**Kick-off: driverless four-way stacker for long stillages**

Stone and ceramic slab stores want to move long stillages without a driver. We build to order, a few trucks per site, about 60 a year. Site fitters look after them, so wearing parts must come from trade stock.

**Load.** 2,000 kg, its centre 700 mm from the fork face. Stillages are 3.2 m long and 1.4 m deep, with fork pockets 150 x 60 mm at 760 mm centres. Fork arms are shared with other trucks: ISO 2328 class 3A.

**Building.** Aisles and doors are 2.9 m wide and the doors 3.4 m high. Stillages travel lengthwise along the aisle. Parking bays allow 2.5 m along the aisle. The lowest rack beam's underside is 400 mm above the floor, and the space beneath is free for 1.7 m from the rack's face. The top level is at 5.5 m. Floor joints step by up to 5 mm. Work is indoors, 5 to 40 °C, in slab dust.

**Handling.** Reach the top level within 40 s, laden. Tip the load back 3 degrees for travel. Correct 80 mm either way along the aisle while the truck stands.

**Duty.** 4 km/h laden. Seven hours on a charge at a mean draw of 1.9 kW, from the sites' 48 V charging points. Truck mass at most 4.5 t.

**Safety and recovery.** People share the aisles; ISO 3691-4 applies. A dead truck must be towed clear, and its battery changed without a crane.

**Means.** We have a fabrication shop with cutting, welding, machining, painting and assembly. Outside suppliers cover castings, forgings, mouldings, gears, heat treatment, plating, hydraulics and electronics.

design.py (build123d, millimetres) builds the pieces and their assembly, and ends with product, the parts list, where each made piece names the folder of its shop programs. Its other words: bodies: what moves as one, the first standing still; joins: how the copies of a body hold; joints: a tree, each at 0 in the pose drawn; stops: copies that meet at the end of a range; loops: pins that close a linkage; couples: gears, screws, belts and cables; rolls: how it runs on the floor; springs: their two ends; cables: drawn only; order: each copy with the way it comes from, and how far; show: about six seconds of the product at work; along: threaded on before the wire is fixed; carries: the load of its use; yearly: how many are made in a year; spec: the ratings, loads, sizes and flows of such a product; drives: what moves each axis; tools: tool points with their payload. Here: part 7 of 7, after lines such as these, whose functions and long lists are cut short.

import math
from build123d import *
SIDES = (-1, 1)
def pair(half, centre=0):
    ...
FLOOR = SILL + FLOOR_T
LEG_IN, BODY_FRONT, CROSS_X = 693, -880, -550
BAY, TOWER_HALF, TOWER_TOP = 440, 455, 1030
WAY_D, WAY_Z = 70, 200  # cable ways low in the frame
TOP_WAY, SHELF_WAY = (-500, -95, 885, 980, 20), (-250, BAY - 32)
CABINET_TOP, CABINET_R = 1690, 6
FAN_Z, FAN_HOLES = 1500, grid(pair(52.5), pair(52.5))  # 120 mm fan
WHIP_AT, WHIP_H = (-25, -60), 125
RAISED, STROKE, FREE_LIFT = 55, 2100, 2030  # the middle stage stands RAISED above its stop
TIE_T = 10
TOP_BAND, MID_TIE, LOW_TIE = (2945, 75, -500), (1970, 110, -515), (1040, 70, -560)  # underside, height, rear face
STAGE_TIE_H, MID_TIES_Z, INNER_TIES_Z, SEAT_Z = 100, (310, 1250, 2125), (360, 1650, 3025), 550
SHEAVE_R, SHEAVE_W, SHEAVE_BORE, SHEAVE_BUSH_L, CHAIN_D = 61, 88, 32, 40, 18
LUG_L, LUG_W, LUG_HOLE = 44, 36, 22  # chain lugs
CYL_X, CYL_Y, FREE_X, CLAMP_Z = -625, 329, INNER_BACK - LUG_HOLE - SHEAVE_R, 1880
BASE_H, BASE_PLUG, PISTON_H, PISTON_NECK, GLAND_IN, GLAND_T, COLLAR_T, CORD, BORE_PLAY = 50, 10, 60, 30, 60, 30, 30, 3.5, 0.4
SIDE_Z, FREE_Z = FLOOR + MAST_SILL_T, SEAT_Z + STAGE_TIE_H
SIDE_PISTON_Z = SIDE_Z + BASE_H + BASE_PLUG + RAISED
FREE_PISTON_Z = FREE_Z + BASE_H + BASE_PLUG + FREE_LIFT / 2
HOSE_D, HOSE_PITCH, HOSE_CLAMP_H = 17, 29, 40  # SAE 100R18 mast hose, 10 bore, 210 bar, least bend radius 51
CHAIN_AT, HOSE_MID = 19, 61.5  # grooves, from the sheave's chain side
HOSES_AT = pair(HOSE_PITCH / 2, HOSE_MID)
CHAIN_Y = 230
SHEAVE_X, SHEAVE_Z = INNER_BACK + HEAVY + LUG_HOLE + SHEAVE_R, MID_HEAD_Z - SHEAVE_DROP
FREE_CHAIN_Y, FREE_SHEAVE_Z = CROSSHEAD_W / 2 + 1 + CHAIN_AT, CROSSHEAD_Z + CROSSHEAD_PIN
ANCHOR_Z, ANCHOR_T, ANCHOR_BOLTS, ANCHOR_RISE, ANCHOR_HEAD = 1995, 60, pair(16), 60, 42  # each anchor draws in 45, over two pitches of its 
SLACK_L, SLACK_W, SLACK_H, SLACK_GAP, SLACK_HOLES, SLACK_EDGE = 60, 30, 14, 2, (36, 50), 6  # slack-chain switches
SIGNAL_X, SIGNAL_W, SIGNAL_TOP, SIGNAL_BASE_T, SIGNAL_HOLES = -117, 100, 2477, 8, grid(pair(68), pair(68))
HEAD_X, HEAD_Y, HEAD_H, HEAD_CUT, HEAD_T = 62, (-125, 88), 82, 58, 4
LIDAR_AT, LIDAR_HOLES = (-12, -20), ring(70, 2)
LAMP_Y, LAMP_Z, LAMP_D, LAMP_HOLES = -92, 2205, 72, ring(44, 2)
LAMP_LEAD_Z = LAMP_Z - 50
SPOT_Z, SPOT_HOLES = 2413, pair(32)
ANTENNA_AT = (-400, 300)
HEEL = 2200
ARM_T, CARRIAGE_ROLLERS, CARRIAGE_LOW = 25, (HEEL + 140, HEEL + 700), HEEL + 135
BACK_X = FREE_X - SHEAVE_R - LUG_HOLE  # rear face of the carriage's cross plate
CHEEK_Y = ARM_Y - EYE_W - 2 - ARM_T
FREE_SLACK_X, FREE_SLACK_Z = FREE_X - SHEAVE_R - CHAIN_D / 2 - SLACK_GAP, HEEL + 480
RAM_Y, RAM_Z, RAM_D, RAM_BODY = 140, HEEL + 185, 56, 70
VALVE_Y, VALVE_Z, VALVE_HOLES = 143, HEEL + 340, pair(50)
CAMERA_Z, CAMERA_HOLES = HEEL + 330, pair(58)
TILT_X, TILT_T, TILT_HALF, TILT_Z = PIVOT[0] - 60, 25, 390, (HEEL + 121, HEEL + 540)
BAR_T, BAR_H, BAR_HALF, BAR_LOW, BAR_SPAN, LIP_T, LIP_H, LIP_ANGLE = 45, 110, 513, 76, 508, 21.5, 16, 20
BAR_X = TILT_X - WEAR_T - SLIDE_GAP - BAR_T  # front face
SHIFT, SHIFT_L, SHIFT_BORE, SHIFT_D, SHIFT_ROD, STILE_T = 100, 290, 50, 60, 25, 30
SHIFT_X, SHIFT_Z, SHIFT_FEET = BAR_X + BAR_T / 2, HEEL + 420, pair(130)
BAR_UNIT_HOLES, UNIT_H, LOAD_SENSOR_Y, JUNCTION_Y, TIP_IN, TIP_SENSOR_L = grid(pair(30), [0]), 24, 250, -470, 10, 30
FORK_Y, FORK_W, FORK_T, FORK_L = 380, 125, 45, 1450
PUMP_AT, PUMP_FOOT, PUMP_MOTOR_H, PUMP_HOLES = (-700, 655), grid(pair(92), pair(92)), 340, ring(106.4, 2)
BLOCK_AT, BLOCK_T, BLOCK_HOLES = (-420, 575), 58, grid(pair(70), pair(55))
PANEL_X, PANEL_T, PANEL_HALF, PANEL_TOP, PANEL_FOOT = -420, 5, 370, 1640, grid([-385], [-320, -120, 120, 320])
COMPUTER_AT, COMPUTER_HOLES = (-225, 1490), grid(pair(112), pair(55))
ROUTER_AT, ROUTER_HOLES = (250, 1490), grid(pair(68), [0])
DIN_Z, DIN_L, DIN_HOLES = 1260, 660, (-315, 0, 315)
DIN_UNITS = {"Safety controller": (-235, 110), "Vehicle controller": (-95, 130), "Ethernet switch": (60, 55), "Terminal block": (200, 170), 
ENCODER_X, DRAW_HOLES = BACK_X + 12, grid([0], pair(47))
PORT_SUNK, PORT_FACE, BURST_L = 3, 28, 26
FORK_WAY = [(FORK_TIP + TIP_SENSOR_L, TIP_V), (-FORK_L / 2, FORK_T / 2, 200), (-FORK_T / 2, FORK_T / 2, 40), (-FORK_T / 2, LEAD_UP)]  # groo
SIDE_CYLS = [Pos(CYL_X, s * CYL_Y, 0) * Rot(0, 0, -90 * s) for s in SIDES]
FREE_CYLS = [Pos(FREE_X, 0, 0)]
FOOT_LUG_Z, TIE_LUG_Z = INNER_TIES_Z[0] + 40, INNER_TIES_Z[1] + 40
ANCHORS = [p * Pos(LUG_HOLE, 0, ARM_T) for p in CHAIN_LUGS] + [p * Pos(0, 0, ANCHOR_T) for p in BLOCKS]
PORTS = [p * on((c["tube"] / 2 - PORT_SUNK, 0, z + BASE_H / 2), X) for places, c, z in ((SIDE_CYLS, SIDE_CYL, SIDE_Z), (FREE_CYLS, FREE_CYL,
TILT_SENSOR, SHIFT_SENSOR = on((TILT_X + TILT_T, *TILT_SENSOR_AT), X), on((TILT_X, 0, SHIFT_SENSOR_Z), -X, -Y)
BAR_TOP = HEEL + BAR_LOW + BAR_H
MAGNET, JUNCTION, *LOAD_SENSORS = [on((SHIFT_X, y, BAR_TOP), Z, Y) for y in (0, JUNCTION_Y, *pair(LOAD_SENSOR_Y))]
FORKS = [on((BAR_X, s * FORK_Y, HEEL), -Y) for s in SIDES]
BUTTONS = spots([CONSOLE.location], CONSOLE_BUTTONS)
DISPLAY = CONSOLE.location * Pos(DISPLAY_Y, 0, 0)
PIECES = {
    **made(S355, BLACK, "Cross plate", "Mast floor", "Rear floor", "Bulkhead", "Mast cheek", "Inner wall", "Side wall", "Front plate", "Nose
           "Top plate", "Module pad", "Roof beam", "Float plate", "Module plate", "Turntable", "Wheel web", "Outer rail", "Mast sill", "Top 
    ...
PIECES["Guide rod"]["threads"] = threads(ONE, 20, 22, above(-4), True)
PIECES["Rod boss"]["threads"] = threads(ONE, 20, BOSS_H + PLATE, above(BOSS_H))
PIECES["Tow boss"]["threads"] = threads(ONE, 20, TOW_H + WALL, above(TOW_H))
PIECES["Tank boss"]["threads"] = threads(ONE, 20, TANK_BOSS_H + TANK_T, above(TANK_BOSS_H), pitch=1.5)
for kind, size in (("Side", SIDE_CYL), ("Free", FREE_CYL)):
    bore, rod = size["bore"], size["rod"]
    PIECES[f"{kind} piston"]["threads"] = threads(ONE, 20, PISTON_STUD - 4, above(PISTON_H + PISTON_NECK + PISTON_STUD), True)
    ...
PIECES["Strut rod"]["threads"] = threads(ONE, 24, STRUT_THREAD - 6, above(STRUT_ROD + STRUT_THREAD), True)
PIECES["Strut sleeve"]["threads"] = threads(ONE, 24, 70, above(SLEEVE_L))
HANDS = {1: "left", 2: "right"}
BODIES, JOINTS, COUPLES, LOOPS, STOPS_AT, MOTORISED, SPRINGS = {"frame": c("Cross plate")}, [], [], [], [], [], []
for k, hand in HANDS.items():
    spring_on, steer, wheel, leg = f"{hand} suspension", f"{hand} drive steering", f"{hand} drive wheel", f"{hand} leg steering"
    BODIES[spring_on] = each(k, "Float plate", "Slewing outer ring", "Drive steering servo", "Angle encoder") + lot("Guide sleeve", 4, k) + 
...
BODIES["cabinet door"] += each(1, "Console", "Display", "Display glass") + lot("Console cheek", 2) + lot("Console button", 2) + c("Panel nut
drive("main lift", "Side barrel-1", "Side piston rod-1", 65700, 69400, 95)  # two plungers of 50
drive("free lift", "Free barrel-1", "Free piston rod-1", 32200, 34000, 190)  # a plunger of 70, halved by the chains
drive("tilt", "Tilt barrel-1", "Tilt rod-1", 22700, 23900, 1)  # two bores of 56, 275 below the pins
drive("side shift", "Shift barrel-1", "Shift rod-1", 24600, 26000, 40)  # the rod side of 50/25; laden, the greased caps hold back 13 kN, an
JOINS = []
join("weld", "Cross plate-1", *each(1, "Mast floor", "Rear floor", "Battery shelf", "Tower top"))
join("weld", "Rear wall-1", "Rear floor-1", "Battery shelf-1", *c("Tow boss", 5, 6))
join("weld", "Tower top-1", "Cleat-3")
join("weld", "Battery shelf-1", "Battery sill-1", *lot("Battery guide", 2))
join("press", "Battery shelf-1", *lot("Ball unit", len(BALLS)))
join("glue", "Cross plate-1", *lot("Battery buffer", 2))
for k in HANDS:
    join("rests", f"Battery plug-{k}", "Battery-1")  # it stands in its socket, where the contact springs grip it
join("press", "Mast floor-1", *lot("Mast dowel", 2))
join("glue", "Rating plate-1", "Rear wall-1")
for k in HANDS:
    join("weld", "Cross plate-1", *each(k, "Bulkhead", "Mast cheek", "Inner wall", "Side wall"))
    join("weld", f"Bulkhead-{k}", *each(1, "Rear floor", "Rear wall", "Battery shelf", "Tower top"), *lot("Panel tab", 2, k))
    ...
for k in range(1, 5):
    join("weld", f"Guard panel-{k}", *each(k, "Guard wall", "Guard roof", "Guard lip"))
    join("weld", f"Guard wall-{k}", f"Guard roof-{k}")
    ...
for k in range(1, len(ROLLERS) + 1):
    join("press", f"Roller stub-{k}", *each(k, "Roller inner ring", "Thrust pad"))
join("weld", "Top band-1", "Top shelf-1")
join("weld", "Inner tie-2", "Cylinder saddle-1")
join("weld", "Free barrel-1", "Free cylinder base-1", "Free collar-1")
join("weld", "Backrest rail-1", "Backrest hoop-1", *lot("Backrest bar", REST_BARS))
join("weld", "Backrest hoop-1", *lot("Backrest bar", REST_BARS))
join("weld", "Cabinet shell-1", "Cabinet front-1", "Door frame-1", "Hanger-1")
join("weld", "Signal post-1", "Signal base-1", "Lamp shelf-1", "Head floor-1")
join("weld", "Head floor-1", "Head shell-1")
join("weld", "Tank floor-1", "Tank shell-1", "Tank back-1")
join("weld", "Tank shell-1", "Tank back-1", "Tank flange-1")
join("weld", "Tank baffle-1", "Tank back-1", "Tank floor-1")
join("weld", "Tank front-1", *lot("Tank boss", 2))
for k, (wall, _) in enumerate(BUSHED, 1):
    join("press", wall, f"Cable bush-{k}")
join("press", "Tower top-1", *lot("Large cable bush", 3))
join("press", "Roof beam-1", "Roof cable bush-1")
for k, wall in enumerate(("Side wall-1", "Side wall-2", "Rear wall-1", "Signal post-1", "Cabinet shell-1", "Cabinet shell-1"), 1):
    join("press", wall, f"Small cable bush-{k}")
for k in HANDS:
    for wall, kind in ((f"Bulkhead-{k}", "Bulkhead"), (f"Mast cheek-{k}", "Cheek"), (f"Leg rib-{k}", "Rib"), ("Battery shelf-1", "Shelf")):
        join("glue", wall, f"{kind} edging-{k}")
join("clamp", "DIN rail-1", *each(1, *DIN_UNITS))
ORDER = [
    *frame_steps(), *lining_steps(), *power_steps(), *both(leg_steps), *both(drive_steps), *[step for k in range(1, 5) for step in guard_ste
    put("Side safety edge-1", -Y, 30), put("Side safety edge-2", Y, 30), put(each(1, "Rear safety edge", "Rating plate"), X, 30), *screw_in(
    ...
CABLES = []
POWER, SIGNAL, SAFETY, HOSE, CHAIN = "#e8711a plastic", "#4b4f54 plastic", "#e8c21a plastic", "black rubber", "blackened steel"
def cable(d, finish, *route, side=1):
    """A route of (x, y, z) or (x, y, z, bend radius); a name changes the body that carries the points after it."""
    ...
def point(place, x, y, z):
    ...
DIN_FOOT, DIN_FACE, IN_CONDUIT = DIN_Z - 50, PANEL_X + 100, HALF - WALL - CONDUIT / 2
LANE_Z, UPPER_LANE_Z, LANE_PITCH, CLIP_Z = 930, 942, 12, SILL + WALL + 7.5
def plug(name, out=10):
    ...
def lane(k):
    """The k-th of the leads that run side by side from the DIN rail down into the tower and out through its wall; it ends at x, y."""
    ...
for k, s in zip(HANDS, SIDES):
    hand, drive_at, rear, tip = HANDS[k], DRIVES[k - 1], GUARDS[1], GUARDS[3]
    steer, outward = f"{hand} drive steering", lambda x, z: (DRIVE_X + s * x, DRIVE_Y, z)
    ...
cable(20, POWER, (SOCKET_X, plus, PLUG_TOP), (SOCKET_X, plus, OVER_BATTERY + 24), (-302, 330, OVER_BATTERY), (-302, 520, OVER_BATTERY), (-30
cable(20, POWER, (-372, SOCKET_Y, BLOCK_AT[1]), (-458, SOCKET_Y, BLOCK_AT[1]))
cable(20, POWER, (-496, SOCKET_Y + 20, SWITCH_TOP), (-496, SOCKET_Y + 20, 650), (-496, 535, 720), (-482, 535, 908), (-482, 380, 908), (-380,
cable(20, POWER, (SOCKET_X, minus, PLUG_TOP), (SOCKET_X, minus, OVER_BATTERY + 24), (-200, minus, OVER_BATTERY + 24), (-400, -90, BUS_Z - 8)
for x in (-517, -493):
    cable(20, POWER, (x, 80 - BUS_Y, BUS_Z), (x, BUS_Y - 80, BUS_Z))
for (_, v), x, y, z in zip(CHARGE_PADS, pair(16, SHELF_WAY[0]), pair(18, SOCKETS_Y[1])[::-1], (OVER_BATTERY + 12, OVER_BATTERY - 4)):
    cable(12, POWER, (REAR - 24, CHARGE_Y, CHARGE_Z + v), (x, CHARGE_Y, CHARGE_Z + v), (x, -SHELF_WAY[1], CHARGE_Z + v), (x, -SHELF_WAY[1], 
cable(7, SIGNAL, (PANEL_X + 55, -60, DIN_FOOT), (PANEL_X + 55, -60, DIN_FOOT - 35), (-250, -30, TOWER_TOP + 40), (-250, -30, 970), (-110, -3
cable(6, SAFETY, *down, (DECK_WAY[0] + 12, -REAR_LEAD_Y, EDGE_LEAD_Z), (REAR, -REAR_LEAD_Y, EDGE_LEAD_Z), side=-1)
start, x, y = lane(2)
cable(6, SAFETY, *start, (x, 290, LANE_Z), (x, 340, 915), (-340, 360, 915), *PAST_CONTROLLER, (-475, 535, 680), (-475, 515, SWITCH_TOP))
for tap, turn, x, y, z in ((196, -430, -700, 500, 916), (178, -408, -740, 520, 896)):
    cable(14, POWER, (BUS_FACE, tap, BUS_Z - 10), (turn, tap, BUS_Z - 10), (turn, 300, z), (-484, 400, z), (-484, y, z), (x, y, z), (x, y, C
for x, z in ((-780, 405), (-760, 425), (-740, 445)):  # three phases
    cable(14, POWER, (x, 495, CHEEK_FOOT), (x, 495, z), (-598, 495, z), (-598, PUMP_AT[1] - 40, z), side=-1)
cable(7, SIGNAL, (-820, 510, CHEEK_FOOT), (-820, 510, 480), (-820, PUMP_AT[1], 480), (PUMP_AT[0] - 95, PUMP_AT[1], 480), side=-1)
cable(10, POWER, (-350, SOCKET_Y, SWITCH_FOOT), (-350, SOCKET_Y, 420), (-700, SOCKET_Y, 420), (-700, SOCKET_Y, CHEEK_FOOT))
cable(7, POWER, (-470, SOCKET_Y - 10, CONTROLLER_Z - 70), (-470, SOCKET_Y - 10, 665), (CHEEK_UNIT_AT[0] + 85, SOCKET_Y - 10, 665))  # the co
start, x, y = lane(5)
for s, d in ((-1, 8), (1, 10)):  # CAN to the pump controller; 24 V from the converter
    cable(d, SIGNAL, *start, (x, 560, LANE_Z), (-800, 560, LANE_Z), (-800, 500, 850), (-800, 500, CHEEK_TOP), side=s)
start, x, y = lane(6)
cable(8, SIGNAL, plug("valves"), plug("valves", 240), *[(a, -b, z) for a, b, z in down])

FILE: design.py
cable(6, SAFETY, (PANEL_X + 55, -190, DIN_FOOT), (PANEL_X + 55, -190, DIN_FOOT - 35), (-290, 20, TOWER_TOP + 40), (-290, 20, 990), (-170, 20, 990), (-170, SHELF_WAY[1], 990), (-200, SHELF_WAY[1], 800),
      (-200, SHELF_WAY[1], WAY_Z), (-400, 0, WAY_Z), (-600, 0, WAY_Z), (-720, 80, 100), (ENCODER_X + 30, 80, 100), (ENCODER_X + 30, 40, 100))

# Oil: suction, pressure and return
cable(30, HOSE, (-660, 818, 770), (-690, PUMP_AT[1] + 50, 770), side=-1)
cable(17, HOSE, (PUMP_AT[0] + 42, PUMP_AT[1], 780), (-493, PUMP_AT[1], 780), (-493, 500, 780), (-493, 500, BLOCK_AT[1] + 68), side=-1)
cable(19, HOSE, (-470, 495, BLOCK_AT[1] - 85), (-470, 495, 400), (-552, 575, 400), (-552, 740, 400), (-552, 740, 802, 60), (-780, 740, 802, 60), (-780, 816, 802), side=-1)

# Mast: hoses and the carriage's cable follow the chains over the same sheaves, so their length never changes
# The cable is thinner than the clamps' bore, and its rubber sleeves there are left out
BLOCK_FACE, MAST_WAY_X = BLOCK_AT[0] - 85, -581
MAIN_HOSES, FREE_HOSES = [CHAIN_Y + CHAIN_AT - z for z in HOSES_AT], [FREE_CHAIN_Y - CHAIN_AT + z for z in HOSES_AT][::-1]


def over(body, x, y, z):
    return [body, (x + SHEAVE_R, y, z + SHEAVE_R, SHEAVE_R), (x - SHEAVE_R, y, z + SHEAVE_R, SHEAVE_R)]


def from_block(z):
    return [(BLOCK_FACE, -500, z), (MAST_WAY_X, -500, z)]


def up_the_mast(y, z):
    clamp = LOW_TIE[2] - TIE_T - LUG_HOLE
    return [(MAST_WAY_X, y, z), (clamp, y, LOW_TIE[0] - 50), (clamp, y, LOW_TIE[0] + 150), *over("main lift", SHEAVE_X, y, SHEAVE_Z), "inner stage"]


def to_carriage(k, s):
    near, far, low, back, front = s * MAIN_HOSES[k], s * FREE_HOSES[k], INNER_TIES_Z[0], SHEAVE_X - SHEAVE_R, FREE_X + SHEAVE_R
    loop = [(back, near, low + 20), (back + 15, near + 15 * s, low - 140, 60), (front - 15, far - 15 * s, low - 140, 60), (front, far, low + 20)]
    return [*loop, (front, far, TIE_LUG_Z), *over("free ram", FREE_X, far, FREE_SHEAVE_Z), "free lift", (FREE_X - SHEAVE_R, far, VALVE_Z + 43)]


for k, s in zip(HANDS, SIDES):
    cable(CHAIN_D, CHAIN, point(ANCHORS[k + 5], 0, 0, ANCHOR_RISE + ANCHOR_HEAD), *over("main lift", SHEAVE_X, s * CHAIN_Y, SHEAVE_Z), "inner stage", point(ANCHORS[k - 1], 0, 0, ANCHOR_RISE + ANCHOR_HEAD))
    cable(CHAIN_D, CHAIN, "inner stage", point(ANCHORS[k + 1], 0, 0, ANCHOR_RISE + ANCHOR_HEAD), *over("free ram", FREE_X, s * FREE_CHAIN_Y, FREE_SHEAVE_Z), "free lift", point(ANCHORS[k + 3], 0, 0, ANCHOR_RISE + ANCHOR_HEAD))
    z, port = 535 + 15 * s, SIDE_Z + BASE_H / 2
    cable(13, HOSE, *from_block(z), (MAST_WAY_X, s * 130, z), (MAST_WAY_X, s * 130, port), (CYL_X, s * 220, port), point(PORTS[k - 1], 0, 0, BURST_L))
    z = 655 - 25 * k
    cable(HOSE_D, HOSE, *from_block(z), *up_the_mast(-MAIN_HOSES[k - 1], z), *to_carriage(k - 1, -1))
x, _, port = point(PORTS[2], 0, 0, BURST_L)
cable(HOSE_D, HOSE, *from_block(580), *up_the_mast(MAIN_HOSES[1], 580), (SHEAVE_X - SHEAVE_R, MAIN_HOSES[1], SEAT_Z - 60), (x + 60, 0, SEAT_Z - 60), (x + 60, 0, port), (x, 0, port))
start, x, y = lane(6)
cable(10, SIGNAL, *start, (x, 545, LANE_Z), (MAST_WAY_X, 545, 860), (MAST_WAY_X, 545, 620), *up_the_mast(MAIN_HOSES[0], 620), *to_carriage(0, 1))
cable(1.5, "steel", (ENCODER_X - 22, 0, FLOOR + 100), "free lift", (ENCODER_X - 22, 0, CARRIAGE_LOW))

# Carriage: tilt and shift cylinders, selector valve, camera and sensors
for y in pair(12, -RAM_Y):
    cable(8, HOSE, "free lift", (BACK_X + 30, y, VALVE_Z - 35), "left tilt cylinder", (BACK_X + 30, y, RAM_Z + RAM_BODY / 2))
for x, z in ((BACK_X + 60, RAM_Z - 60), (BACK_X + 80, RAM_Z - 69)):  # the left cylinder's ports feed the right one, in front of the free cylinder and 17 over the height encoder when lowered
    cable(8, HOSE, "left tilt cylinder", (x, -RAM_Y, RAM_Z - 34), (x, -RAM_Y, z, 24), "free lift", (BACK_X + 6, -85, z), (BACK_X + 6, 85, z), "right tilt cylinder", (x, RAM_Y, z, 24), (x, RAM_Y, RAM_Z - 34))
cable(8, HOSE, "free lift", (BACK_X, -VALVE_Y, VALVE_Z + 9), (-958, -VALVE_Y, VALVE_Z + 9), "tilt", (-958, -92, SHIFT_Z), (SHIFT_X + SHIFT_D / 2, -92, SHIFT_Z))
cable(8, HOSE, "free lift", (BACK_X, -VALVE_Y, VALVE_Z - 9), (-978, -VALVE_Y, VALVE_Z - 9), (-978, -100, VALVE_Z + 35), "tilt", (-978, 20, VALVE_Z + 35), (-978, 92, SHIFT_Z), (SHIFT_X + SHIFT_D / 2, 92, SHIFT_Z))
cable(6, SIGNAL, "free lift", (BACK_X, VALVE_Y, VALVE_Z - 10), (-940, VALVE_Y, VALVE_Z - 10), (-940, 48, CAMERA_Z))
cable(5, SIGNAL, "free lift", (BACK_X, VALVE_Y, VALVE_Z + 12), (-932, VALVE_Y, VALVE_Z + 12), (-932, 60, VALVE_Z + 45), (-932, -60, VALVE_Z + 45), (-932, 15 - VALVE_Y, VALVE_Z + 12), (BACK_X, 15 - VALVE_Y, VALVE_Z + 12))
for s in SIDES:
    tail = [(FREE_SLACK_X - SLACK_L - u, s * FREE_CHAIN_Y, FREE_SLACK_Z) for u in (0, 25)]
    x, past, y, z = -945 + 2 * s, CHEEK_Y - 18 + 3 * s, VALVE_Y + 6 + 3 * s, VALVE_Z + 17
    cable(4, SAFETY, "free lift", *tail, (x, past, FREE_SLACK_Z - 50), (x, past, VALVE_Z + 45), (x, y, z), (BACK_X, y, z))
cable(5, SIGNAL, "free lift", (BACK_X, VALVE_Y + 14, VALVE_Z + 4), (-950, VALVE_Y + 14, VALVE_Z + 4), "tilt", point(TILT_SENSOR, 0, 60, 17), point(TILT_SENSOR, 0, 28, 17))
cable(5, SIGNAL, "free lift", (BACK_X, VALVE_Y - 14, VALVE_Z), (-960, VALVE_Y - 14, VALVE_Z), "tilt", (-980, 85, CAMERA_Z - 35), (TILT_X - 24, 85, CAMERA_Z - 35), point(SHIFT_SENSOR, -85, 18, 24))
# The fork frame's lead hangs in a loop at its left end, which takes up the shift
x, z = BAR_X + BAR_T - 4, BAR_TOP + 12
cable(6, "black rubber", "side shift", (SHIFT_X + 13, JUNCTION_Y - 15, z), (-952, JUNCTION_Y - 65, z), (-952, JUNCTION_Y - 65, HEEL + 45, 60), "free lift", (-948, -300, HEEL + 45, 60), (-948, -270, CAMERA_Z - 50),
      (-948, VALVE_Y + 8, CAMERA_Z - 50), (-948, VALVE_Y + 8, VALVE_Z - 17), (BACK_X, VALVE_Y + 8, VALVE_Z - 17))
for n, (fork, sensor) in enumerate(zip(FORKS, LOAD_SENSORS)):  # tip and load sensors, along the back of the lower bar to the junction
    *way, (front, y, top) = [(*point(fork, u, v, FORK_W / 2 - TIP_IN), *r) for u, v, *r in FORK_WAY]
    z = BAR_TOP + 7.5 + 9 * n
    end = [(x, y - 60, z), (x, JUNCTION_Y + 40, z), (SHIFT_X + 13, JUNCTION_Y + 18, z)]
    cable(4, SIGNAL, "side shift", *way, (front, y, top - 6), (front, y - 30, top - 6), (SHIFT_X, y - 30, top - 6), *(end if n else [(SHIFT_X, y - 30, BAR_TOP + UNIT_H)]))
    y, z = sensor.position.Y, z + 4.5
    cable(4, SIGNAL, "side shift", (SHIFT_X + 13, y - 18, z), (x, y - 40, z), (x, JUNCTION_Y + 40, z), (SHIFT_X + 13, JUNCTION_Y + 18, z))


# Cabinet and signal post
def jumper(d, a, b, x):
    cable(d, SIGNAL, a, (x, *a[1:]), (x, *b[1:]), b)


SAFETY_Y, VEHICLE_Y, SWITCH_Y, STRIP_Y, RELAY_Y = [y for y, _ in DIN_UNITS.values()]
COMPUTER_FACE, ROUTER_FACE = PANEL_X + 66, PANEL_X + 40
for k, y in enumerate((SWITCH_Y, VEHICLE_Y, SAFETY_Y)):  # 24 V, and the right side's safety lines
    jumper(8, (DIN_FACE, STRIP_Y - 60 + 20 * k, DIN_Z - 20), (DIN_FACE, y, DIN_Z - 20), DIN_FACE + 30 + 12 * k)
jumper(6, (DIN_FACE, STRIP_Y, DIN_Z + 20), (COMPUTER_FACE, COMPUTER_AT[0] + 68, 1440), DIN_FACE + 66)
jumper(6, (DIN_FACE, STRIP_Y + 50, DIN_Z + 20), (ROUTER_FACE, ROUTER_AT[0], 1460), DIN_FACE + 30)
jumper(7, (DIN_FACE, STRIP_Y - 50, DIN_Z + 20), plug("supply"), DIN_FACE + 30)
jumper(6, (DIN_FACE, VEHICLE_Y + 40, DIN_Z + 20), plug("CAN"), DIN_FACE + 24)
jumper(6, (DIN_FACE, SAFETY_Y + 40, DIN_Z), (DIN_FACE, VEHICLE_Y - 40, DIN_Z), DIN_FACE + 24)
jumper(6, (DIN_FACE, SAFETY_Y - 30, DIN_Z - 10), (DIN_FACE, RELAY_Y, DIN_Z - 10), DIN_FACE + 24)  # the relay's two channels and its feedback contact
jumper(7, (DIN_FACE, RELAY_Y, DIN_Z + 20), plug("enable"), DIN_FACE + 54)  # the valve coils' supply, out and back
jumper(6, (DIN_FACE, SWITCH_Y - 15, DIN_Z + 20), (COMPUTER_FACE, COMPUTER_AT[0] + 34, 1440), DIN_FACE + 78)
jumper(6, (DIN_FACE, SWITCH_Y + 15, DIN_Z + 20), (ROUTER_FACE, ROUTER_AT[0] - 30, 1460), DIN_FACE + 42)
jumper(6, (DIN_FACE, SWITCH_Y - 15, DIN_Z), (DIN_FACE, VEHICLE_Y + 20, DIN_Z), DIN_FACE + 24)
for d, start, unit, deep, z in ((8, (COMPUTER_FACE, COMPUTER_AT[0], 1440), DISPLAY, 35, 1190), (5, (DIN_FACE, SAFETY_Y - 15, DIN_Z + 10), BUTTONS[0], 46, 1150), (5, (DIN_FACE, SAFETY_Y + 15, DIN_Z + 10), BUTTONS[1], 46, 1165)):
    x, y, high = start  # each lead hangs in a loop by the door's hinges
    cable(d, SIGNAL, start, (x + 90, y, high), (-130, -345, z + 260), (-25, -345, z + 200), "cabinet door", (-15, -300, z), (-130, -150, z), point(unit, 0, 0, -deep - 75), point(unit, 0, 0, -deep))
cable(4, SIGNAL, plug("fan"), plug("fan", 40), (-370, 10, 1595), (CROSS_X + 15, 10, 1595), (CROSS_X + 15, 10, FAN_Z + 60))
cable(5, SIGNAL, (ANTENNA_AT[0], ANTENNA_AT[1] - 10, ROUTER_AT[1] + 53), (*ANTENNA_AT, 1620), (*ANTENNA_AT, CABINET_TOP - 14))
cable(4, SIGNAL, (PANEL_X + 25, ROUTER_AT[0] - 20, ROUTER_AT[1] + 53), (PANEL_X + 25, ROUTER_AT[0] - 20, PANEL_TOP), (WHIP_AT[0], ROUTER_AT[0] - 20, PANEL_TOP), (*WHIP_AT, PANEL_TOP), (*WHIP_AT, CABINET_TOP - 20))
LIDAR_X = SIGNAL_X + LIDAR_AT[0]
cable(7, SIGNAL, (COMPUTER_FACE, COMPUTER_AT[0] + 68, 1540), (LIDAR_X, COMPUTER_AT[0] + 68, 1540), (LIDAR_X, LIDAR_AT[1], 1590), (LIDAR_X, LIDAR_AT[1], SIGNAL_TOP + HEAD_H))
cable(5, SIGNAL, plug("signal lamp"), plug("signal lamp", 60), (SIGNAL_X, 0, 1530), (SIGNAL_X, 0, LAMP_LEAD_Z), (SIGNAL_X, LAMP_Y, LAMP_LEAD_Z), (SIGNAL_X, LAMP_Y, LAMP_Z))
cable(5, SIGNAL, plug("spot lamp"), plug("spot lamp", 60), (SIGNAL_X, 20, 1530), (SIGNAL_X, 20, SPOT_Z), (SIGNAL_X, SIGNAL_W / 2, SPOT_Z))

product = {
    "name": "Four-way stacker AGV",
    "yearly": 60,
    "pieces": PIECES,
    "bodies": BODIES,
    "joins": JOINS,
    "joints": JOINTS,
    "stops": STOPS_AT,
    "couples": COUPLES,
    "loops": LOOPS,
    "springs": SPRINGS,
    "drives": MOTORISED,
    "tools": [{"on": "Fork-1", "at": [BAR_X - FORK_T - 700, 0, HEEL + FORK_T], "payload_kg": 2000}],
    "rolls": {"along": [1, 0, 0], "wheels": [[f"{hand} drive wheel", f"Drive tyre-{k}"] for k, hand in HANDS.items()] + [[f"leg wheel {w}", f"Leg tyre-{w}"] for w in range(1, 5)]},
    "carries": [{"on": ["Fork-1", "Fork-2"], "newtons": 19600}],
    "cables": CABLES,
    "order": ORDER,
    "show": [
        {"move": {"main lift": 500, "tilt": 3}, "seconds": 1.2},
        {"move": {"roll": 900, "side shift": 100}, "seconds": 1.2},
        {"move": {"main lift": -RAISED, "side shift": 0}, "seconds": 1},
        {"move": {"free lift": -1700, **{f"{hand} {end} steering": 90 for hand in HANDS.values() for end in ("drive", "leg")}}, "seconds": 1.6},
    ],
    "spec": {"grams": 4000000, "volts": 48, "watts": 1900, "run_hours": 7,
             "loads": [{"on": f"Fork-{k}", "newtons": 9800, "way": [0, 0, -1], "at": [BAR_X - FORK_T - 700, s * FORK_Y, HEEL + FORK_T]} for k, s in zip(HANDS, SIDES)]
             + [{"in": barrel, "bar": 190} for barrel in ("Side barrel-1", "Side barrel-2", "Free barrel-1")],
             "flows": [{"of": "oil", "bar": 190, "in": list(point(port, 0, 0, BURST_L - 2)), "out": list(point(place, 0, 0, z - 25)), "bore": 8}
                       for port, place, z in zip(PORTS, SIDE_CYLS + FREE_CYLS, (SIDE_PISTON_Z, SIDE_PISTON_Z, FREE_PISTON_Z))]},
}
